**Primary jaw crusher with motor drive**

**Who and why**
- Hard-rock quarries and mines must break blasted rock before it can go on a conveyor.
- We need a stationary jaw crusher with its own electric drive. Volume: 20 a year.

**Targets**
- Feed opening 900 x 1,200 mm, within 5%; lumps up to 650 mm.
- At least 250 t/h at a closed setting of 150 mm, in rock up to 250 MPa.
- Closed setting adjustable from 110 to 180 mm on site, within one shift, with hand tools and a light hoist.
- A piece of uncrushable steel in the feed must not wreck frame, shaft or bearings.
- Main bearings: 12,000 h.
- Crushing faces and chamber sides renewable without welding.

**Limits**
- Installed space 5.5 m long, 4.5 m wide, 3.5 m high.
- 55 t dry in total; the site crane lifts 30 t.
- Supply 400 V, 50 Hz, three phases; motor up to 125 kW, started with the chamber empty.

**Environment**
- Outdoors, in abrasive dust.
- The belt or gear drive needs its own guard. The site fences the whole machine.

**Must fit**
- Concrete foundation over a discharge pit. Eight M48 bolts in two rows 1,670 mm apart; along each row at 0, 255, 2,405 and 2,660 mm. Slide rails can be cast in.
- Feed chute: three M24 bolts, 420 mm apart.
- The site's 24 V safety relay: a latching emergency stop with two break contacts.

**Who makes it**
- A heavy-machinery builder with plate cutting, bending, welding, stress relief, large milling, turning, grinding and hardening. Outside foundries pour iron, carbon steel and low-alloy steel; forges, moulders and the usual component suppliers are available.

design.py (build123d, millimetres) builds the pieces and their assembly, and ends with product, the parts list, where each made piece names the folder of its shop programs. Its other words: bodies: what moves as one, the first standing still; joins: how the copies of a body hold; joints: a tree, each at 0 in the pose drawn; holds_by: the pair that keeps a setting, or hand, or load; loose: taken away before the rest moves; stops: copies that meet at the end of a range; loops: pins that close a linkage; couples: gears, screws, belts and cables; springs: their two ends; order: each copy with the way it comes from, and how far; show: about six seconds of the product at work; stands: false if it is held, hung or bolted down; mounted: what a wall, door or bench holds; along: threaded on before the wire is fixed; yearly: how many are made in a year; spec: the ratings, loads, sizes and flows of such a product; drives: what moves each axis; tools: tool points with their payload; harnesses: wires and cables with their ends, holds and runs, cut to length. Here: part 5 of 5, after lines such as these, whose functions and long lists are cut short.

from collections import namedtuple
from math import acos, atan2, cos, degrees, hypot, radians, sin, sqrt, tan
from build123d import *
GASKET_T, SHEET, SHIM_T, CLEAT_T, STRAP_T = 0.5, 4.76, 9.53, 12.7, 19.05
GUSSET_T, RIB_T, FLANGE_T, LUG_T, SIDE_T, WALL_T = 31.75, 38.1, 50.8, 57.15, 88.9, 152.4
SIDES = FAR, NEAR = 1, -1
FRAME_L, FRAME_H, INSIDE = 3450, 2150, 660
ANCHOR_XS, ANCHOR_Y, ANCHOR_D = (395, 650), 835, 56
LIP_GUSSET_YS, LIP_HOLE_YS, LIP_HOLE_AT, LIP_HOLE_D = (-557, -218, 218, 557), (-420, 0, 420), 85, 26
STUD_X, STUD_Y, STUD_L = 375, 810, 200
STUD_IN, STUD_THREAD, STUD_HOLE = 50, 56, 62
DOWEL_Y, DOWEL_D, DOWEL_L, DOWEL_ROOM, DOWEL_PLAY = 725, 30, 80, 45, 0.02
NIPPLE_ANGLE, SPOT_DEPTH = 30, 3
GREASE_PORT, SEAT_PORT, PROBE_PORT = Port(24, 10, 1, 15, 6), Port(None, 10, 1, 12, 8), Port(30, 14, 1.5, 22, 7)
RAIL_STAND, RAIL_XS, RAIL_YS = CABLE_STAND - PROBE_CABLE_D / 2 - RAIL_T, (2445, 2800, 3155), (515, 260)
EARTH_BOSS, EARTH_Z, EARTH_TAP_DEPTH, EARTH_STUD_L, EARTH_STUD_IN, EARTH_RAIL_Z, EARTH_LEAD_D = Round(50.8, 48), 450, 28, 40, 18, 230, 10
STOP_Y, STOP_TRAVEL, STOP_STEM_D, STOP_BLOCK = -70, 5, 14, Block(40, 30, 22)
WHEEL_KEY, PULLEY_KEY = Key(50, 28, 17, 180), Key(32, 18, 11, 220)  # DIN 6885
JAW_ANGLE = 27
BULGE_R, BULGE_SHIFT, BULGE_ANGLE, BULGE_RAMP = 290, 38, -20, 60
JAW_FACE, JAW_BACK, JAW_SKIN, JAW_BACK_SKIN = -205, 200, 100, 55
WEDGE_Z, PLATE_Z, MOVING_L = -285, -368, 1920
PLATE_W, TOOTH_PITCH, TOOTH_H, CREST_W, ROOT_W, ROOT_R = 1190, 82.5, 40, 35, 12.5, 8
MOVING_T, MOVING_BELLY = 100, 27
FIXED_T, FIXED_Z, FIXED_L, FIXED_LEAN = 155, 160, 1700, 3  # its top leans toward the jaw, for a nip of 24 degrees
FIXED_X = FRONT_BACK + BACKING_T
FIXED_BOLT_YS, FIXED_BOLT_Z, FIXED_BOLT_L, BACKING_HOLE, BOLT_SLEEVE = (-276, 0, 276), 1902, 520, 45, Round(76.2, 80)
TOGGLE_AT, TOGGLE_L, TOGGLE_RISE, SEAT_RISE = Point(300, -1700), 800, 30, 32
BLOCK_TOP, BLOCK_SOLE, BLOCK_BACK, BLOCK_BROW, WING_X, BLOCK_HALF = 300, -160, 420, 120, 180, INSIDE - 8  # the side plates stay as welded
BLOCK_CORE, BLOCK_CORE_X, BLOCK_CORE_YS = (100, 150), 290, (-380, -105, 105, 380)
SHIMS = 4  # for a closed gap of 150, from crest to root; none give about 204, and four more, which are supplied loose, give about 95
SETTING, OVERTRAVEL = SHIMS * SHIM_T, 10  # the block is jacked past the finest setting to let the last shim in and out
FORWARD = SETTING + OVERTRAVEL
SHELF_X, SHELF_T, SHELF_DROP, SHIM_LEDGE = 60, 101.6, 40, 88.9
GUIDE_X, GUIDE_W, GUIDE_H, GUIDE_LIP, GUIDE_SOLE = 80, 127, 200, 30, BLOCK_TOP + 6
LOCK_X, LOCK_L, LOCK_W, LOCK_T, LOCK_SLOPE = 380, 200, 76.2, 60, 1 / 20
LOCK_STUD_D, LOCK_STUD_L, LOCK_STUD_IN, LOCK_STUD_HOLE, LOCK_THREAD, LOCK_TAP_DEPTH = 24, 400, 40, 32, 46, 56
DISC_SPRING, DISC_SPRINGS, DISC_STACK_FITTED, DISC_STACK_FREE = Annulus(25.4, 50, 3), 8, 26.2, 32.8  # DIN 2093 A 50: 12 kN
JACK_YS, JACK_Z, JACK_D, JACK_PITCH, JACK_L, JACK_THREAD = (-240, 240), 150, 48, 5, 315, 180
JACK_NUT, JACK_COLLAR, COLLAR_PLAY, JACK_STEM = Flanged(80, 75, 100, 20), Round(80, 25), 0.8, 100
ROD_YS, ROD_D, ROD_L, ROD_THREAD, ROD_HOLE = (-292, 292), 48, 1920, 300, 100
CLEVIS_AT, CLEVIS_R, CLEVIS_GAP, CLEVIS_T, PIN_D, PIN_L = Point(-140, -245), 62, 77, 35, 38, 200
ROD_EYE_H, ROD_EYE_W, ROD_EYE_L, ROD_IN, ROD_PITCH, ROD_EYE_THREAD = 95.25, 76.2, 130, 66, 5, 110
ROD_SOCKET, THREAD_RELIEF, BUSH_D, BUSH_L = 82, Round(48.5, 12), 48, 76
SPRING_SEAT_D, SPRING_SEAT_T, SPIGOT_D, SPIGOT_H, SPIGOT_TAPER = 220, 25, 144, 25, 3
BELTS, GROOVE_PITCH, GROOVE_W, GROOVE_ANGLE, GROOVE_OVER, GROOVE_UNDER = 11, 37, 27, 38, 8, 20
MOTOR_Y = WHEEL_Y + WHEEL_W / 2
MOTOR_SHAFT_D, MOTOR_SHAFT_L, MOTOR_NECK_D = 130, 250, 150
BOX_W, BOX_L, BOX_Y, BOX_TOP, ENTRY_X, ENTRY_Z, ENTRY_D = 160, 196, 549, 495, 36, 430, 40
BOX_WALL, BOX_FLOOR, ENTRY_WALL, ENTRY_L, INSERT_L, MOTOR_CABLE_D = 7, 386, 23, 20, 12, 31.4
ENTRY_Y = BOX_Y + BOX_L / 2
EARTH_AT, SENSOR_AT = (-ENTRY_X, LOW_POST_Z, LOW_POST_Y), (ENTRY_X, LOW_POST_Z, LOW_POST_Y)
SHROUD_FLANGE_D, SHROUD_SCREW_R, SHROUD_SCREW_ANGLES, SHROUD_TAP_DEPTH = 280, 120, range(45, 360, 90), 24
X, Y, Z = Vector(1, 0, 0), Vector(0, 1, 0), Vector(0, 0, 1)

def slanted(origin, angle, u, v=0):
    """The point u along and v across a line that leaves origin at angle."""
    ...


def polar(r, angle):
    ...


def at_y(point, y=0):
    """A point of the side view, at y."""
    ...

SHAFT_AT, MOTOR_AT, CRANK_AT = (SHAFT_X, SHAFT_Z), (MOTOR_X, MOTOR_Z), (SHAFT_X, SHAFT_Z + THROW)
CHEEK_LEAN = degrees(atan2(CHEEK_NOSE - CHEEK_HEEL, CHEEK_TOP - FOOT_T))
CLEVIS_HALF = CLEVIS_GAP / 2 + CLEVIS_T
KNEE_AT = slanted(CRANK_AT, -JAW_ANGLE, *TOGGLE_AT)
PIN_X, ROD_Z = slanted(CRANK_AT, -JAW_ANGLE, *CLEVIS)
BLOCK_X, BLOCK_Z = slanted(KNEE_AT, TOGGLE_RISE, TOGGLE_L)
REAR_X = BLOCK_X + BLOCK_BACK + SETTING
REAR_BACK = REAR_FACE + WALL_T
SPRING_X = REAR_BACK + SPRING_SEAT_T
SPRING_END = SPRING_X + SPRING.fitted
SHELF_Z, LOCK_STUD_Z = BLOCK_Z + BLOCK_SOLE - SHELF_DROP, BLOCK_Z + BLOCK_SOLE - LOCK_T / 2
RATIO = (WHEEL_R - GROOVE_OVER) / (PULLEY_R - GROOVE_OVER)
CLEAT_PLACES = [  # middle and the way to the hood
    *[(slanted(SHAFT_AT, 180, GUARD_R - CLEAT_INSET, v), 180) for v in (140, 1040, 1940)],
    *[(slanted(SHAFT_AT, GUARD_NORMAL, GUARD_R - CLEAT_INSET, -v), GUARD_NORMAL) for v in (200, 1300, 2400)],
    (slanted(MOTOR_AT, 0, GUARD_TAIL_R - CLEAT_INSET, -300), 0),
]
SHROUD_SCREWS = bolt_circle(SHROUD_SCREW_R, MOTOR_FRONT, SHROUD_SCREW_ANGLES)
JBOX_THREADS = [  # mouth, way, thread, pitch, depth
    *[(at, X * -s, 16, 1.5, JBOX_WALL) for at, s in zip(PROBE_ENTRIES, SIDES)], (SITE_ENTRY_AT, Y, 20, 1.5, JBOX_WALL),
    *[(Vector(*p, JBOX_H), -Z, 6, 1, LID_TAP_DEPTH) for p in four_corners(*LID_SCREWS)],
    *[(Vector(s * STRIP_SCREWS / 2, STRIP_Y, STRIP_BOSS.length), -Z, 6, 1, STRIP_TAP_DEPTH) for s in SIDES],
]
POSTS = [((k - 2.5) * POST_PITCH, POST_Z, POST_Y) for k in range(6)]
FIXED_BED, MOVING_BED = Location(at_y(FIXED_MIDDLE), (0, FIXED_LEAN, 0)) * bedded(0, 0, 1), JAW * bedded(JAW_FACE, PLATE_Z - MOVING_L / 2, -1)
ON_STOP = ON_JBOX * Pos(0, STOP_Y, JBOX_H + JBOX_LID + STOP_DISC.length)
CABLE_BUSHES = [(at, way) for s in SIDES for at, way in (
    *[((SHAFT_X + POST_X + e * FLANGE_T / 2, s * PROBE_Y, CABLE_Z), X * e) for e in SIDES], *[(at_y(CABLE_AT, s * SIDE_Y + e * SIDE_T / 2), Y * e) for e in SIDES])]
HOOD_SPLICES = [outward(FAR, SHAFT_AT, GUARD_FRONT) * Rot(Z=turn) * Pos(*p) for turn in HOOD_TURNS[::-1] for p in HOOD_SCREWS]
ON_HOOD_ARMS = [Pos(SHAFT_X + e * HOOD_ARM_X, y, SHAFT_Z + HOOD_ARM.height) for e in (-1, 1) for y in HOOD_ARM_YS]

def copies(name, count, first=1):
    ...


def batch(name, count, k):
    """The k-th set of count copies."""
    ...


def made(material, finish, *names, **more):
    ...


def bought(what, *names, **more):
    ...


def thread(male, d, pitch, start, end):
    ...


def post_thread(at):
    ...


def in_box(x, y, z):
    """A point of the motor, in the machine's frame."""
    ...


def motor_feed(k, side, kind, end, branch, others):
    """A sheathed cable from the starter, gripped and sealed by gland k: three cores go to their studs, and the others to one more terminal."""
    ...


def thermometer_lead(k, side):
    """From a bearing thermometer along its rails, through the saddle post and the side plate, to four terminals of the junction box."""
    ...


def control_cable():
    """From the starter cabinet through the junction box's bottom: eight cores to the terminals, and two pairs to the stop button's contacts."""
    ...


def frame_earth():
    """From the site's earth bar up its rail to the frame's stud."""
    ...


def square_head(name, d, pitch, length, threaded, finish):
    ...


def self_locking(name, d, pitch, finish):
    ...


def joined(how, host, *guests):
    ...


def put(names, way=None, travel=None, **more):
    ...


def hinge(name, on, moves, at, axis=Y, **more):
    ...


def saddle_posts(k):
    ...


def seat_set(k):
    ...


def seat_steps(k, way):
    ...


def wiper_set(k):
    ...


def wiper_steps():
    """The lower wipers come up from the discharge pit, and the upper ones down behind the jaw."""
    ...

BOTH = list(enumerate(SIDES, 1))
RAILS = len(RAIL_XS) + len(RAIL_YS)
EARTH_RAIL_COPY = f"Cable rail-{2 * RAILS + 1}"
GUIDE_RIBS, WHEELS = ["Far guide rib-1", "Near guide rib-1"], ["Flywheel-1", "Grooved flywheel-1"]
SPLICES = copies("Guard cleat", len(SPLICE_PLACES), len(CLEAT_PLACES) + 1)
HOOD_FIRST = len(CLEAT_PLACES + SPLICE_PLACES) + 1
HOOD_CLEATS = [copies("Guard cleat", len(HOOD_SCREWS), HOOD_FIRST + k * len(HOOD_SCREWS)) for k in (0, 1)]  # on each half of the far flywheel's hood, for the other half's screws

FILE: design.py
BLOCK_SET = ["Adjusting block-1", *copies("Jack nut", 2), *seat_set(2)]
JACK_RANGE = [360 * travel / JACK_PITCH for travel in (-FORWARD, SETTING)]
JAW_UP, JAW_REAR, TOGGLE_WAY, CHEEK_UP, FIXED_UP = (Vector(at_y(polar(1, a))) for a in (90 - JAW_ANGLE, -JAW_ANGLE, SEAT_RISE, 90 - CHEEK_LEAN, 90 - FIXED_LEAN))
BAYS = [  # each row of webs with the plates below and above it: five in front, three behind
    ("Sill-1", copies("Wall web", 3), "Wall rib-1"), ("Wall rib-1", copies("Wall web", 3, 4), "Wall rib-2"),
    ("Wall rib-2", copies("Wall web", 3, 7), "Wall rib-3"), ("Wall rib-3", copies("Wall web", 3, 10), "Wall rib-4"),
    ("Wall rib-4", copies("Top web", 4), "Top plate-1"),
    *[(f"Wall rib-{5 + k}", copies("Wall web", 3, 13 + 3 * k), f"Wall rib-{6 + k}") for k in range(3)],
]
S355, S235, CAST_STEEL, IRON, C45, ALLOY = "structural steel S355", "mild steel S235", "cast steel", "cast iron GJL-300", "steel C45", "alloy steel 42CrMo4"
WEAR_STEEL, SPRING_STEEL, PAPER, RUBBER = "wear steel 450 HB", "spring steel", "card", "rubber NBR"
NUT_BRONZE, BUSH_BRONZE, SHEET_BRONZE = "bronze CuAl10", "bronze CuSn12", "phosphor bronze"
GREY, TEAL, RED, BLACK = "#d2d1da paint", "#0fb9c0 paint", "#d23f41 paint", "blackened steel"
MOTOR = "three-phase induction motor 110 kW 400 V 730 rpm, foot-mounted, axis 450, IP55, with PTC thermal protector"
MOTOR_RPM, MOTOR_TORQUE, LEAD_AMPS, LEAD_MM2, CRUSHING_FORCE, JACK_FORCE = 730, 1440, 120, 50, 1_900_000, 100_000
BELT_EFFICIENCY, BREAKDOWN = 0.97, 2.1
SHAFT_TORQUE = BELT_EFFICIENCY * MOTOR_TORQUE * RATIO
RTD_AMPS, STOP_AMPS = 0.001, 0.05
JUNCTION_BOX = "die-cast aluminium junction box 160 x 260 x 90, IP66, with gasketed lid"
STOP = "emergency stop button 22 mm, mushroom 40, latching, IP66, two break contacts 24 V 3 A"
NIP = slanted(CRANK_AT, -JAW_ANGLE, JAW_FACE - MOVING_T - MOVING_BELLY - TOOTH_H, PLATE_Z - MOVING_L / 2)
FIXED_NIP = slanted((FIXED_X, FIXED_Z), -FIXED_LEAN, FIXED_T + TOOTH_H, NIP.v - FIXED_Z)

product = {
    "name": "Single-toggle jaw crusher 900 x 1200 with motor drive",
    "yearly": 20,
    "pieces": {
        **made(S355, GREY, "Side plate", "Foot", "Front flange", "Rear flange", "Top gusset", "Foot gusset", "Saddle post", "Rear saddle post", "Lifting lug", "Front wall",
               "Backing plate", "Jaw ledge", "Wedge abutment", "Sill", "Wall rib", "Wall web", "Top web", "Top plate", "Lip gusset", "Feed lip",
               "Rear wall", "Block shelf", "Shim ledge", "Jaw key", "Cheek stop", "Far guide rib", "Near guide rib", "Hand hole frame",
               "Jaw cover", "Bearing cover", "Seat keeper", "Seat end plate", "Spring seat", "Spring cap", "Bolt sleeve", "Thrust cap"),
        **made(S235, GREY, "Cable rail", "Box plate", "Wiper bar"),
        **made(S235, GREY, "Earth boss", threads=[thread(False, 12, 1.75, Z * 0, Z * -(EARTH_STUD_IN + 3))]),
        **made(RUBBER, "black rubber", "Seat wiper"),
        **made(PAPER, PAPER, "Jaw cover gasket", "Bearing cover gasket"),
        **made(CAST_STEEL, GREY, "Bearing cap", "Swing jaw", "Adjusting block"),
        **made(CAST_STEEL, GREY, "Saddle", threads=[thread(False, 30, 3.5, (s * STUD_X, 0, STUD_Y - INSIDE), (s * STUD_X, -STUD_THREAD, STUD_Y - INSIDE)) for s in SIDES]),
        **made(ALLOY, TEAL, "Fixed jaw plate", "Moving jaw plate"),
        **made(WEAR_STEEL, TEAL, "Far upper cheek", "Far lower cheek", "Near upper cheek", "Near lower cheek", "Fixed wedge", "Moving wedge", "Barrel shield"),
        **made(IRON, GREY, "Flywheel", "Grooved flywheel", "Motor pulley", "Toggle plate"),
        **made(ALLOY, "steel", "Eccentric shaft"),
        **made(ALLOY, BLACK, "Toggle seat"),
        **made(S355, BLACK, "Grease baffle", "Jaw labyrinth", "Inner labyrinth", "Outer labyrinth", "Shaft end plate", "Hook key"),
        **made(S235, BLACK, "Locating ring", "Pulley end plate", "Spring washer", "Shim"),
        **made(C45, BLACK, "Locking wedge", threads=[thread(False, LOCK_STUD_D, 3, (0, 0, LOCK_T / 2), (-LOCK_THREAD, 0, LOCK_T / 2))]),
        **made(C45, BLACK, "Rod eye", threads=[thread(False, ROD_D, ROD_PITCH, X * ROD_EYE_L, X * (ROD_EYE_L - ROD_SOCKET + THREAD_RELIEF.length))]),
        **made(ALLOY, BLACK, "Tension rod", threads=[thread(True, ROD_D, ROD_PITCH, Z * 0, Z * -ROD_EYE_THREAD), thread(True, ROD_D, ROD_PITCH, Z * (ROD_THREAD - ROD_L), Z * -ROD_L)]),
        **made(ALLOY, BLACK, "Jack screw", threads=[thread(True, JACK_D, JACK_PITCH, Z * (JACK_THREAD - JACK_L), Z * -JACK_L)]),
        **made(BUSH_BRONZE, "bronze", "Rod bush"),
        **made(SHEET_BRONZE, "bronze", "Thrust washer"),
        **made(NUT_BRONZE, "bronze", "Jack nut", threads=[thread(False, JACK_D, JACK_PITCH, Z * 0, Z * JACK_NUT.length)]),
        **made(SPRING_STEEL, "black paint", "Return spring", "Bolt spring"),
        **made(S235, RED, "Guard back", "Guard back leaf", "Guard wrap", "Guard front", "Guard tab", "Guard cleat", "Guard upright", "Skirt angle",
               "Shroud flange", "Shroud tube", "Shroud plate", "Wheel hood back", "Wheel hood rim", "Wheel hood front", "Wheel hood arm"),
        **bought(MOTOR, "Motor case", material="cast iron", finish=TEAL, grams=1_400_000,
                 threads=[thread(False, ENTRY_D, 1.5, (s * ENTRY_X, ENTRY_Z, ENTRY_Y), (s * ENTRY_X, ENTRY_Z, ENTRY_Y - ENTRY_L)) for s in SIDES] + [post_thread(EARTH_AT)]
                 + [thread(False, 12, 1.75, p, Vector(p) + Z * SHROUD_TAP_DEPTH) for p in SHROUD_SCREWS]),
        **bought(MOTOR, "Terminal board", material="BMC", finish="black plastic", grams=900, threads=[post_thread(p) for p in POSTS]),
        **bought(MOTOR, "Terminal lid", material="cast iron", finish=TEAL, grams=1600),
        **bought("flush cable gland M40x1.5, IP68, with rubber insert for one cable of 22 to 32", "Cable gland", material="PA6", finish="black plastic", threads=[thread(True, ENTRY_D, 1.5, Z * 0, Z * INSERT_L)]),
        **bought(MOTOR, "Motor shaft", material="steel", finish="steel", grams=155_000, threads=[thread(False, 24, 3, Z * -MOTOR_SHAFT_L, Z * (50 - MOTOR_SHAFT_L))]),
        **bought("V-belt ISO 4184 D 9000, antistatic to ISO 1813", "V belt", material="rubber CR", finish="black rubber", grams=5400),
        **bought("spherical roller bearing 24156 CC/W33", "Jaw bearing inner", material="steel", finish="steel", grams=72_000),
        **bought("spherical roller bearing 24156 CC/W33", "Jaw bearing outer", material="steel", finish="steel", grams=43_000),
        **bought("spherical roller bearing 23252 CCK/W33", "Frame bearing inner", material="steel", finish="steel", grams=87_000),
        **bought("spherical roller bearing 23252 CCK/W33", "Frame bearing outer", material="steel", finish="steel", grams=48_000),
        **bought("adapter sleeve OH2352H with oil duct, lock nut Tr260x4 and tab washer", "Adapter sleeve", "Sleeve nut", "Tab washer", material="steel", finish="steel"),
        **bought("shaft locking assembly 220 x 285 x 50 (expanding clamp sleeve), 26 screws M16, 37 kN m", "Locking assembly", material="steel", finish="steel"),
        **bought("self-lubricating bronze bush with graphite plugs, 38 x 48 x 76", "Eye bush", material=BUSH_BRONZE, finish="bronze"),
        **bought(f"{DISC_SPRINGS} disc springs DIN 2093 A 50 in series, free length {DISC_STACK_FREE}", "Disc spring stack", material=SPRING_STEEL, finish=BLACK),
        **bought(f"parallel key DIN 6885 A 50x28x{WHEEL_KEY.length}", "Wheel key", material="steel", finish="steel"),
        **bought("parallel key DIN 6885 A 32x18x220", "Pulley key", material="steel", finish="steel"),
        **bought(f"fitted bolt DIN 609 M36x{PIN_L}", "Clevis bolt", material="steel", finish="zinc steel", threads=[thread(True, 36, 4, Z * (2 - 2 * CLEVIS_HALF), Z * -PIN_L)]),
        **bought("grease nipple DIN 71412 A M10x1", "Grease nipple", "Seat nipple", "Jack nipple", "Rod nipple", material="steel", finish="zinc steel",
                 threads=[thread(True, 10, 1, Z * 0, Z * -5.5)]),
        **bought("screw-in temperature sensor Pt100, M14x1.5, stem 6 x 60, M12 socket", "Bearing thermometer", material="stainless steel 316", finish="steel", grams=70,
                 threads=[thread(True, PROBE_PORT.thread, PROBE_PORT.pitch, Z * 0, Z * -12)]),
        **bought("push-in cable bush for a 25 hole", "Cable bush", material="rubber EPDM", finish="black rubber"),
        **bought(JUNCTION_BOX, "Junction box", material="aluminium A380", finish="grey paint",
                 threads=[thread(False, d, pitch, mouth, mouth + way * depth) for mouth, way, d, pitch, depth in JBOX_THREADS]),
        **bought(JUNCTION_BOX, "Junction box lid", material="aluminium A380", finish="grey paint"),
        **bought("eight spring-clamp terminals 2.5 mm2 with end stops, on DIN rail 35 x 7.5", "Terminal strip", material="PA6", finish="grey plastic", grams=110),
        **bought("GLAND M16", "Side gland", material="brass", finish="nickel"),
        **bought("cable gland M20x1.5", "Bottom gland", material="brass", finish="nickel", threads=[thread(True, 20, 1.5, Z * 0, Z * -8)]),
        **bought(STOP, "Stop head", "Stop contacts", material="PA6", finish="black plastic"),
        **bought(STOP, "Stop button", material="PA6", finish="red plastic"),
        **bought("yellow backing disc 60 for a 22 hole", "Stop disc", material="ABS", finish="yellow plastic"),
        **bought("spring lock washer DIN 127 B 8", "Wiper lock washer", "Terminal lock washer", material="steel", finish="zinc steel"),
        **bought("spring lock washer DIN 127 B 12", "Shroud lock washer", "Guard lock washer", "Earth lock washer", material="steel", finish="zinc steel"),
        **bought("spring lock washer DIN 127 B 20", "Wheel hood lock washer", "Bearing cover lock washer", "Keeper lock washer", "Seat end lock washer", "Thrust cap lock washer",
                 material="steel", finish="zinc steel"),
        **bought("spring lock washer DIN 127 B 24", "Pulley lock washer", material="steel", finish="zinc steel"),
        **bought("spring lock washer DIN 7980 16", "Jaw cover lock washer", "Hook key lock washer", material="steel", finish=BLACK),
        **bought("spring lock washer DIN 7980 20", "Shaft end lock washer", material="steel", finish=BLACK),
        **bought("spring lock washer DIN 7980 6", "Box lock washer", "Strip lock washer", "Lid lock washer", material="steel", finish="zinc steel"),
        **bought("steel spacer ring 8.4 x 12 x 5", "Wiper spacer", material="steel", finish="zinc steel"),
        **self_locking("Fixed wedge nut", 36, 4, "zinc steel"),
        **self_locking("Cheek nut", 30, 3.5, BLACK),
        **square_head("Fixed wedge bolt", 36, 4, FIXED_BOLT_L, 100, "zinc steel"),
        **square_head("Moving wedge bolt", 36, 4, 680, 100, TEAL),
        **square_head("Cheek bolt", 30, 3.5, 160, 72, "zinc steel"),
        **square_head("Shield bolt", 24, 3, 560, 73, "zinc steel"),
        **bought("ISO4017 M8x50", "Wiper screw"),
        **bought("ISO4017 M12x20", "Guard screw"),
        **bought("ISO4017 M12x25", "Shroud screw"),
        **bought("ISO4017 M20x55", "Keeper screw", "Seat end screw"),
        **bought("ISO4017 M20x70", "Bearing cover screw", "Wheel hood screw"),
        **bought("ISO4017 M20x80", "Thrust cap screw"),
        **bought("ISO4017 M24x65", "Pulley screw"),
        **bought("ISO4762 M6x10", "Strip screw"),
        **bought("ISO4762 M6x20", "Box screw"),
        **bought("ISO4762 M6x25", "Lid screw"),
        **bought("ISO4762 M16x40", "Jaw cover screw"),
        **bought("ISO4762 M16x50", "Hook key screw"),
        **bought("ISO4762 M20x70", "Shaft end screw", finish="zinc steel"),
        **bought(f"ROD M12x{EARTH_STUD_L}", "Earth stud"),
        **bought(f"ROD M30x{STUD_L}", "Cap stud"),
        **bought(f"ROD M{LOCK_STUD_D}x{LOCK_STUD_L}", "Locking stud"),
        **bought(f"ISO2338 {DOWEL_D}x{DOWEL_L}", "Dowel"),
        **bought("ISO4032 M8", "Terminal nut", finish="brass"),
        **bought("ISO4032 M12", "Earth nut"),
        **bought("ISO4032 M24", "Shield nut", "Locking nut"),
        **bought("ISO4032 M30", "Cap nut"),
        **bought("ISO4032 M36", "Moving wedge nut", "Clevis nut"),
        **bought("ISO4032 M48", "Spring nut"),
        **bought("ISO4035 M24", "Shield lock nut", "Wedge lock nut", "Stud lock nut"),
        **bought("ISO4035 M30", "Cap lock nut"),
        **bought("ISO4035 M36", "Moving wedge lock nut", "Clevis lock nut"),
        **bought("ISO4035 M48", "Eye lock nut", "Spring lock nut"),
        **bought("ISO7089 M24", "Shield washer", "Locking washer"),
        **bought("ISO7089 M30", "Cheek washer", finish=BLACK),
    },
    "bodies": {
        "frame": ["Side plate-1"],
        "shaft": ["Eccentric shaft-1", *WHEELS, *copies("Shaft end lock washer", 4), *copies("Shaft end screw", 4), *[c for name in (
            "Grease baffle", "Jaw bearing inner", "Jaw labyrinth", "Inner labyrinth", "Adapter sleeve", "Frame bearing inner", "Tab washer", "Sleeve nut",
            "Outer labyrinth", "Wheel key", "Locking assembly", "Shaft end plate") for c in copies(name, 2)]],
        "jaw": ["Swing jaw-1", "Jaw key-1", "Moving jaw plate-1", "Moving wedge-1", "Barrel shield-1", *copies("Jaw cover lock washer", 16), *copies("Jaw cover screw", 16),
                *seat_set(1), *wiper_set(1),
                *[c for name in ("Moving wedge bolt", "Bolt spring", "Spring washer", "Moving wedge nut", "Moving wedge lock nut") for c in copies(name, 4)],
                *[c for name in ("Shield bolt", "Shield washer", "Shield nut", "Shield lock nut", "Grease nipple", "Jaw bearing outer", "Jaw cover gasket", "Jaw cover",
                                 "Clevis bolt", "Clevis nut", "Clevis lock nut") for c in copies(name, 2)]],
        "toggle": ["Toggle plate-1"],
        "button": ["Stop button-1"],
        "block": BLOCK_SET + wiper_set(2),
        "rotor": ["Motor shaft-1", "Pulley key-1", "Motor pulley-1", "Pulley end plate-1", "Pulley lock washer-1", "Pulley screw-1"],
        **{f"rod {k}": [f"{name}-{k}" for name in ("Tension rod", "Rod eye", "Eye bush", "Eye lock nut", "Spring cap", "Spring nut", "Spring lock nut")] for k in (1, 2)},
        **{f"jack {k}": [f"Jack screw-{k}"] for k in (1, 2)},
        **{f"shim {k}": [f"Shim-{k}"] for k in range(1, SHIMS + 1)},
    },
    "joins": [  # all welds are MAG: groove seams in the bevels, fillets of 20 round the guide ribs, smaller fillets elsewhere
        *[j for k, s in BOTH for j in (
            *joined("weld", f"Side plate-{k}", f"Foot-{k}", f"Saddle-{k}", f"Front flange-{k}", f"Rear flange-{k}", f"Lifting lug-{k}", f"Lifting lug-{k + 2}",
                    GUIDE_RIBS[k - 1], f"Block shelf-{k}", f"Cheek stop-{k}", f"Hand hole frame-{k}", *batch("Cable rail", RAILS, k)[:len(RAIL_XS)],
                    *batch("Top gusset", 5, k), *batch("Foot gusset", 3, k), *saddle_posts(k),
                    "Front wall-1", "Rear wall-1", "Sill-1", "Top plate-1", *copies("Wall rib", 8)),
            *joined("weld", f"Foot-{k}", *batch("Foot gusset", 3, k), *saddle_posts(k)),
            *joined("weld", f"Saddle-{k}", f"Front flange-{k}", f"Rear flange-{k}", *saddle_posts(k)),
            *joined("weld", f"Front flange-{k}", *batch("Top gusset", 5, k)[:3]),
            *joined("weld", f"Rear flange-{k}", *batch("Top gusset", 5, k)[3:]),
            *joined("weld", "Wall rib-8", *batch("Cable rail", RAILS, k)[len(RAIL_XS):]),
            *joined("press", f"Rear saddle post-{k}", *batch("Cable bush", 4, k)[:2]),
            *joined("press", f"Side plate-{k}", *batch("Cable bush", 4, k)[2:]),
            *joined("press", f"Saddle-{k}", *batch("Dowel", 2, k)),
            *joined("press", "Eccentric shaft-1", f"Jaw bearing inner-{k}", f"Jaw labyrinth-{k}", f"Inner labyrinth-{k}", f"Wheel key-{k}"),
            *joined("press", "Eccentric shaft-1", f"Adapter sleeve-{k}"),  # a slit sleeve that its nut draws shut in the bearing's taper
            *joined("press", f"Adapter sleeve-{k}", f"Frame bearing inner-{k}"),
            *joined("press", "Rear wall-1", f"Spring seat-{k}"),
            *joined("press", f"Spring seat-{k}", f"Rod bush-{k}"),
            *joined("press", "Adjusting block-1", f"Jack nut-{k}"),
            *joined("press", f"Rod eye-{k}", f"Eye bush-{k}"),
            *joined("clamp", f"Locking assembly-{k}", "Eccentric shaft-1", WHEELS[k - 1]))],
        *joined("weld", "Front wall-1", "Sill-1", "Top plate-1", "Backing plate-1", "Jaw ledge-1",
                *copies("Wall rib", 4), *copies("Wall web", 12), *copies("Top web", 4)),
        *joined("weld", "Rear wall-1", "Shim ledge-1", *copies("Block shelf", 2), *GUIDE_RIBS, *copies("Wall rib", 4, 5), *copies("Wall web", 9, 13)),
        *[j for below, webs, above in BAYS for j in (*joined("weld", below, *webs), *joined("weld", above, *webs))],
        *joined("weld", "Top plate-1", *copies("Lip gusset", 4)),
        *joined("weld", "Feed lip-1", *copies("Lip gusset", 4)),
        *joined("weld", "Box plate-1", *copies("Wall rib", 2, 7)),
        *joined("weld", "Side plate-1", "Earth boss-1", EARTH_RAIL_COPY),
        *joined("weld", "Backing plate-1", "Wedge abutment-1"),
        *joined("weld", "Swing jaw-1", "Jaw key-1"),
        *joined("weld", "Guard front-1", "Guard wrap-1", "Skirt angle-1", *copies("Guard tab", 2)),
        *joined("weld", "Guard back-1", *copies("Guard tab", 2, 5), "Guard upright-1", *SPLICES),
        *joined("weld", "Guard back leaf-1", "Guard tab-4", "Guard upright-2"),
        *joined("weld", "Shroud tube-1", "Shroud flange-1", "Shroud plate-1"),
        *[j for k in (1, 2) for j in (*joined("weld", f"Wheel hood rim-{k}", f"Wheel hood back-{k}", f"Wheel hood front-{k}", f"Wheel hood arm-{k}"),
                                      *joined("weld", f"Wheel hood front-{k}", *HOOD_CLEATS[k - 1]))],
        *joined("weld", "Guard wrap-1", "Skirt angle-1", "Guard tab-3", *copies("Guard cleat", len(CLEAT_PLACES))),
        *joined("press", "Motor shaft-1", "Pulley key-1", "Motor pulley-1"),
    ],
    "joints": [
        hinge("shaft", "frame", "shaft", at_y(SHAFT_AT), -Y),
        hinge("jaw swing", "shaft", "jaw", at_y(CRANK_AT)),
        {"name": "setting", "type": "slide", "on": "frame", "moves": "block", "at": (BLOCK_X + BLOCK_CORE_X, 0, BLOCK_Z + BLOCK_SOLE), "axis": X, "range": [-FORWARD, SETTING],
         "holds_by": ["Locking wedge-1", "Adjusting block-1"]},  # both wedges clamp it, and shims and guide ribs take the thrust
        hinge("toggle rock", "block", "toggle", (BLOCK_X, 0, BLOCK_Z)),
        hinge("motor", "frame", "rotor", at_y(MOTOR_AT, -MOTOR_Y - BOX_Y), -Y),
        *[hinge(f"rod {k}", "jaw", f"rod {k}", (PIN_X, y, ROD_Z)) for k, y in enumerate(ROD_YS, 1)],
        *[hinge(f"jack {k}", "frame", f"jack {k}", (REAR_BACK + RIB_T, y, BLOCK_Z + JACK_Z), -X, range=JACK_RANGE) for k, y in enumerate(JACK_YS, 1)],
        *[{"name": f"shim {k}", "type": "slide", "on": "frame", "moves": f"shim {k}", "at": (REAR_X - (k - 0.5) * SHIM_T, 0, SHELF_Z), "axis": Z, "range": [0, 1000],
           "loose": True} for k in range(1, SHIMS + 1)],  # they lift out only once the block is jacked off them
        {"name": "stop", "type": "slide", "on": "frame", "moves": "button", "at": ON_STOP.position, "axis": -X, "range": [0, STOP_TRAVEL], "holds_by": ["Stop button-1", "Stop head-1"]},
    ],
    "stops": [
        *[{"joint": "stop", "at": end, "between": ["Stop button-1", "Stop head-1"]} for end in (0, STOP_TRAVEL)],
        {"joint": "setting", "at": -FORWARD, "between": ["Adjusting block-1", "Far guide rib-1"]},
        {"joint": "setting", "at": SETTING, "between": ["Adjusting block-1", "Rear wall-1"]},
    ],
    "loops": [
        {"between": ["toggle", "jaw"], "at": at_y(KNEE_AT), "axis": Y},
        *[{"between": [f"rod {k}", "frame"], "type": "slot", "at": (REAR_BACK + SPRING_SEAT_T / 2, y, ROD_Z), "axis": Y, "along": X} for k, y in enumerate(ROD_YS, 1)],
    ],
    "couples": [
        {"follows": "motor", "drive": "shaft", "between": ["Motor pulley-1", "Grooved flywheel-1"], "belt": "V belt-1"},
        {"follows": "setting", "drive": "jack 1", "ratio": JACK_PITCH / 360, "between": ["Jack nut-1", "Jack screw-1"]},
        {"follows": "jack 2", "drive": "setting", "ratio": 360 / JACK_PITCH, "between": ["Jack screw-2", "Jack nut-2"]},  # nothing ties them: each is turned by hand, half a turn at a time
    ],
    "springs": [{"copy": f"Return spring-{k}", "from": ["frame", (SPRING_X, y, ROD_Z)], "to": [f"rod {k}", (SPRING_END, y, ROD_Z)]} for k, y in enumerate(ROD_YS, 1)],
    # Supply: 400 V, 50 Hz, three phases and earth, 207 A, from a starter cabinet that stands apart, with isolator, breaker, contactor,
    # soft starter inside the delta, overload relay and thermistor relay; the frame has an earth lead of its own.
    # Motor: two sheathed cables with cores of 50 mm2, 120 A each. U1, V1, W1 and earth enter by gland 1; U2, V2, W2 and the thermistors' pair by gland 2.
    # Frame bearings: a Pt100 under each, four wires at 1 mA, to the cabinet's temperature relay, which stops the feeder at 70 C and then the motor.
    # Stop button: at the rear, where the gap is set; its two break contacts lie, in series with the site's, in the 24 V channels of the safety relay
    # that holds the contactor in. Thermometers and button share one control cable from the junction box, whose glands clamp the screens.
    "harnesses": [
        motor_feed(1, -1, f"4x{LEAD_MM2} silicone cable", {"on": "Motor case-1", "by": "ring M8", "at": in_box(*EARTH_AT), "out": -Y, "row": Z}, 95,
                   [("PE", "branch.1", LEAD_MM2, "green-yellow", 0)]),
        motor_feed(2, 1, f"3x{LEAD_MM2} silicone cable with pilot pair", {"on": "Terminal board-1", "by": "ferrule", "at": in_box(*SENSOR_AT), "out": -Y, "row": X, "pitch": 10}, 115,
                   [(f"PTC{n}", f"branch.{n}", 0.75, "white", 0.01) for n in (1, 2)]),
        *[thermometer_lead(k, s) for k, s in BOTH], control_cable(), frame_earth(),
    ],

    "drives": [{"joint": "shaft", "by": ["Motor case-1", "Motor shaft-1"], "rated": round(SHAFT_TORQUE), "peak": round(BREAKDOWN * SHAFT_TORQUE),
                "speed": round(6 * MOTOR_RPM / RATIO), "brake": False}],
    "tools": [{"on": "Moving jaw plate-1", "at": at_y(NIP), "payload_kg": 1900}],  # a chamber full of rock
    # All is anchored to the foundation, the motor on its sunk slide rails. The hand holes and the return springs are open:
    # the site fences the machine, with its gate in the stop circuit.
    "stands": False,
    "mounted": [*copies("Foot", 2), "Motor case-1", *copies("Guard tab", 6)],
    "order": [
        put("Front wall-1"), put("Side plate-1", Y, 200), put("Rear wall-1", X, 700), put("Side plate-2", -Y, 200),
        put("Jaw ledge-1", X, 200), put("Backing plate-1", Z, 2000), put("Wedge abutment-1", X, 200),
        *[step for k, s in BOTH for step in (
            put(f"Foot-{k}", Y * s, 400), put(f"Saddle-{k}", Z, 500), put(saddle_posts(k), Y * s, 200),
            put([f"Front flange-{k}", f"Rear flange-{k}"], Y * s, 200), put([*batch("Top gusset", 5, k), *batch("Foot gusset", 3, k)], Y * s, 200))],
        put("Sill-1", -X, 500), put("Wall rib-5", X, 500),
        *[put(names, X if n > 4 else -X, 700) for n, (below, webs, above) in enumerate(BAYS) for names in (webs, above)],
        put(copies("Lifting lug", 2), -X, 200), put(copies("Lifting lug", 2, 3), X, 200), put(copies("Lip gusset", 4), Z, 200), put("Feed lip-1", Z, 400),
        put([*copies("Block shelf", 2), "Shim ledge-1"], Z, 1600), put(GUIDE_RIBS, Z, 1100),
        *[step for k, s in BOTH for step in (put(batch("Cable rail", RAILS, k)[:len(RAIL_XS)], Y * s, 200), put(batch("Cable rail", RAILS, k)[len(RAIL_XS):], X, 200))],
        put(["Box plate-1", "Earth boss-1", EARTH_RAIL_COPY], X, 200),
        *[put([f"Cheek stop-{k}", f"Hand hole frame-{k}"], Y * -s, 100) for k, s in BOTH],
        *[put(names, FIXED_BED.z_axis.direction, 200) for names in ("Hook key-1", copies("Hook key lock washer", 2), copies("Hook key screw", 2))],
        put(copies("Spring seat", 2), X, 500), put(copies("Rod bush", 2), X, 500), put(copies("Rod nipple", 2), Z, 50),
        put([*copies("Dowel", 4), *copies("Cap stud", 4)], Z, 100),
        {"group": "block", "steps": [put("Adjusting block-1"), put(copies("Jack nut", 2), X, 200), *seat_steps(2, -TOGGLE_WAY)]},
        put("@block", path=[Z * -(GUIDE_LIP + SHELF_DROP) / 2, X * -900, Z * 1700]),
        *[step for k in (1, 2) for step in (
            {"group": f"wedge {k}", "steps": [put(f"Locking wedge-{k}"), put(f"Locking stud-{k}", X, 100), put(f"Wedge lock nut-{k}", X, 400)]},
            put(f"@wedge {k}", path=[X * -700, Z * 1600]))],
        *[put(names, X, 500) for names in (
            copies("Locking washer", 2), copies("Disc spring stack", 2), copies("Locking washer", 2, 3), copies("Locking nut", 2), copies("Stud lock nut", 2))],
        *[step for (k, s), hand in zip(BOTH, ("Far", "Near")) for step in (
            put(f"{hand} lower cheek-1", path=[CHEEK_UP * 320, Z * 2400]), put(f"{hand} upper cheek-1", path=[CHEEK_UP * 320, Z * 1600]),
            put(batch("Cheek bolt", 4, k), Y * -s, 250), put(batch("Cheek washer", 4, k), Y * s, 200), put(batch("Cheek nut", 4, k), Y * s, 200))],
        {"group": "jaw", "steps": [
            put("Swing jaw-1"), put("Jaw key-1", -JAW_REAR, 200), put("Eccentric shaft-1", Y, 2000),
            *[put(names, Y * s, 1000) for k, s in BOTH for names in (
                f"Grease baffle-{k}", [f"Jaw bearing inner-{k}", f"Jaw bearing outer-{k}"], f"Jaw cover gasket-{k}", f"Jaw cover-{k}",
                batch("Jaw cover lock washer", 8, k), batch("Jaw cover screw", 8, k), f"Jaw labyrinth-{k}",
                f"Inner labyrinth-{k}", f"Adapter sleeve-{k}", [f"Frame bearing inner-{k}", f"Frame bearing outer-{k}"], f"Tab washer-{k}", f"Sleeve nut-{k}")],
            put(copies("Grease nipple", 2), at_y(polar(1, BULGE_ANGLE - JAW_ANGLE)), 50),
            put("Moving jaw plate-1", path=[JAW_UP * 40, JAW_REAR * -300]), put("Moving wedge-1", -JAW_REAR, 200), put(copies("Moving wedge bolt", 4), -JAW_REAR, 750),
            *[put(copies(name, 4), JAW_REAR, 250) for name in ("Bolt spring", "Spring washer", "Moving wedge nut", "Moving wedge lock nut")],
            {"group": "shield", "steps": [put("Barrel shield-1"), put(copies("Shield bolt", 2), -JAW_UP, 100)]},
            put("@shield", -JAW_REAR, 650), *[put(copies(name, 2), JAW_REAR, 200) for name in ("Shield washer", "Shield nut", "Shield lock nut")],
            *seat_steps(1, TOGGLE_WAY), put("Toggle plate-1", TOGGLE_WAY, 300),  # slung from the jaw
        ]},
        put("@jaw", turn={"at": at_y(SHAFT_AT), "axis": Y, "angle": 6}, path=[Z * 600, X * 200, Z * 2000]),  # landed with its foot hauled forward, and let back
        put("Locating ring-2", Z, 600), put(copies("Bearing cap", 2), Z, 400), put(copies("Cap nut", 4), Z, 150), put(copies("Cap lock nut", 4), Z, 150), put("Locating ring-1", -Y, 600),
        put("Fixed jaw plate-1", path=[FIXED_UP * 40, X * 100, FIXED_UP * 2400]), put("Fixed wedge-1", X, 250), put(copies("Fixed wedge bolt", 3), X, 600),
        *[put(copies(name, 3), -X, 500) for name in ("Bolt sleeve", "Fixed wedge nut")],
        *[step for k, s in BOTH for step in (
            put(f"Grease nipple-{k + 2}", at_y(polar(1, 90 - s * (90 - NIPPLE_ANGLE))), 50), put(f"Bearing cover gasket-{k}", Y * s, 600), put(f"Bearing cover-{k}", Y * s, 600),
            put(batch("Bearing cover lock washer", 8, k), Y * s, 150), put(batch("Bearing cover screw", 8, k), Y * s, 150),
            put(f"Outer labyrinth-{k}", Y * s, 600), put(f"Wheel key-{k}", Z, 100), put(f"Bearing thermometer-{k}", -Z, 80))],
        *wiper_steps(),
        put(copies("Thrust washer", 2), X, 400), put(copies("Jack screw", 2), X, 700), put(copies("Thrust washer", 2, 3), X, 400), put(copies("Thrust cap", 2), X, 400),
        *[put(copies(name, 8), X, 400) for name in ("Thrust cap lock washer", "Thrust cap screw")], put(copies("Jack nipple", 2), Z, 50),
        *[put(f"Shim-{k}", Z, 1500) for k in range(1, SHIMS + 1)],
        *[step for k in (1, 2) for step in ({"group": f"eye {k}", "steps": [put(f"Rod eye-{k}"), put(f"Eye bush-{k}", Y, 100)]}, put(f"@eye {k}", X, 200))],
        put(copies("Clevis bolt", 2), -Y, 220), put(copies("Clevis nut", 2), Y, 100), put(copies("Clevis lock nut", 2), Y, 100),
        put(copies("Eye lock nut", 2), X, 100), put(copies("Tension rod", 2), X, 1700),
        *[put(copies(name, 2), X, 750) for name in ("Return spring", "Spring cap", "Spring nut", "Spring lock nut")],
        *[put(bush, way, 40) for bush, (_, way) in zip(copies("Cable bush", 8), CABLE_BUSHES)],
        *[put(copies(name, count), X, 200) for name, count in (
            ("Junction box", 1), ("Box lock washer", 4), ("Box screw", 4), ("Terminal strip", 1), ("Strip lock washer", 2), ("Strip screw", 2))],
        *[put(f"Side gland-{k}", path=[Y * s * 15, X * 100]) for k, s in BOTH], put("Bottom gland-1", -Z, 50),
        {"group": "box lid", "steps": [put("Junction box lid-1"), put("Stop disc-1", X, 50), put(["Stop head-1", "Stop button-1"], X, 50), put("Stop contacts-1", -X, 50)]},
        put("@box lid", X, 100), *[put(copies(name, 4), X, 100) for name in ("Lid lock washer", "Lid screw")],
        *[put(f"Earth {name}-1", X, 50) for name in ("stud", "lock washer", "nut")],
        *[step for k, s in BOTH for step in (
            put(WHEELS[k - 1], Y * s, 600), put(f"Locking assembly-{k}", Y * s, 300), put(f"Shaft end plate-{k}", Y * s, 200),
            *[put(batch(name, 2, k), Y * s, 200) for name in ("Shaft end lock washer", "Shaft end screw")])],
        *[step for k, way in ((1, -X), (2, X)) for step in (
            {"group": f"wheel hood {k}", "steps": [put(f"Wheel hood back-{k}"), put(f"Wheel hood rim-{k}", Y, 100), put(f"Wheel hood front-{k}", Y, 100),
                                                   put(f"Wheel hood arm-{k}", way, 100), put(HOOD_CLEATS[k - 1], -Y, 100)]},
            put(f"@wheel hood {k}", way, 2000))],
        *[put(copies(name, len(ON_HOOD_ARMS)), Z, 150) for name in ("Wheel hood lock washer", "Wheel hood screw")],
        *[put(copies(name, len(HOOD_SPLICES), HOOD_FIRST), Y, 150) for name in ("Guard lock washer", "Guard screw")],
        {"group": "back panel", "steps": [put("Guard back-1"), put(copies("Guard tab", 2, 5), Y, 100), put("Guard upright-1", Y, 100), put(SPLICES, Y, 100)]},
        {"group": "back leaf", "steps": [put("Guard back leaf-1"), put("Guard tab-4", Y, 100), put("Guard upright-2", Y, 100)]},
        put("@back panel", X, 1600), put("@back leaf", -X, 2500),
        *[put(copies(name, len(SPLICES), len(CLEAT_PLACES) + 1), -Y, 600) for name in ("Guard lock washer", "Guard screw")],
        {"group": "shroud", "steps": [put("Shroud flange-1"), put("Shroud tube-1", Y, 100), put("Shroud plate-1", Y, 100)]},
        {"group": "motor", "steps": [put(["Motor case-1", "Motor shaft-1", "Terminal board-1"]), put("@shroud", Y, 400),
                                     *[put(batch(name, 2, k), path=[Y * 40, Z * s * 450]) for k, s in BOTH for name in ("Shroud lock washer", "Shroud screw")],
                                     put("Pulley key-1", Z, 100), put("Motor pulley-1", Y, 400),
                                     put("Pulley end plate-1", Y, 300), put("Pulley lock washer-1", Y, 300), put("Pulley screw-1", Y, 300)]},
        put("@motor", -Y, 600),
        put(copies("V belt", BELTS), in_place="wound"),  # endless belts, laid over the rims with the motor let off
        {"group": "hood", "steps": [put("Guard front-1"), put("Skirt angle-1", Y, 100), put("Guard wrap-1", Y, 100),
                                    put(copies("Guard cleat", len(CLEAT_PLACES)), Y, 100), put(copies("Guard tab", 3), -Y, 100)]},
        put("@hood", Z, 3200), *[put(copies(name, len(CLEAT_PLACES)), Y, 40) for name in ("Guard lock washer", "Guard screw")],
        put(copies("Cable gland", 2), -Y, 60), *[put(copies(name, 7), Z, 150) for name in ("Terminal lock washer", "Terminal nut")],
        put("Terminal lid-1", Z, 100),  # held by the motor's own screws
    ],
    "show": [{"move": {"shaft": 1080}, "seconds": 4, "steady": True},
             *[{"move": {"jack 1": turn}, "seconds": 1} for turn in (JACK_RANGE[0], 0)]],
    "spec": {
        "size": [4900, 4115, 3080],
        "grams": 46_600_000,
        "volts": 400, "watts": 110_000,
        "work": [{"drive": f"jack {k}", "by": "arm", "out": "setting", "travel": FORWARD + SETTING, "newtons": JACK_FORCE / 2, "rated": 500_000} for k in (1, 2)],
        "loads": [
            {"on": "Moving jaw plate-1", "newtons": CRUSHING_FORCE, "way": JAW_REAR, "at": at_y(NIP)},
            {"on": "Fixed jaw plate-1", "newtons": CRUSHING_FORCE, "way": at_y(polar(-1, -FIXED_LEAN)), "at": at_y(FIXED_NIP, TOOTH_PITCH / 2)},
            {"joint": "shaft", "newton_metres": round(MOTOR_TORQUE * RATIO)},
        ],
        "mates": [["Motor case-1", "M40x1.5"], *[[foot, f"holes {ANCHOR_XS[1] - ANCHOR_XS[0]}"] for foot in copies("Foot", 2)], ["Feed lip-1", f"holes {LIP_HOLE_YS[2]}"],
                  ["Junction box-1", "M20x1.5"], ["Junction box lid-1", "22 hole"], ["Earth stud-1", "M12"]],
    },
}
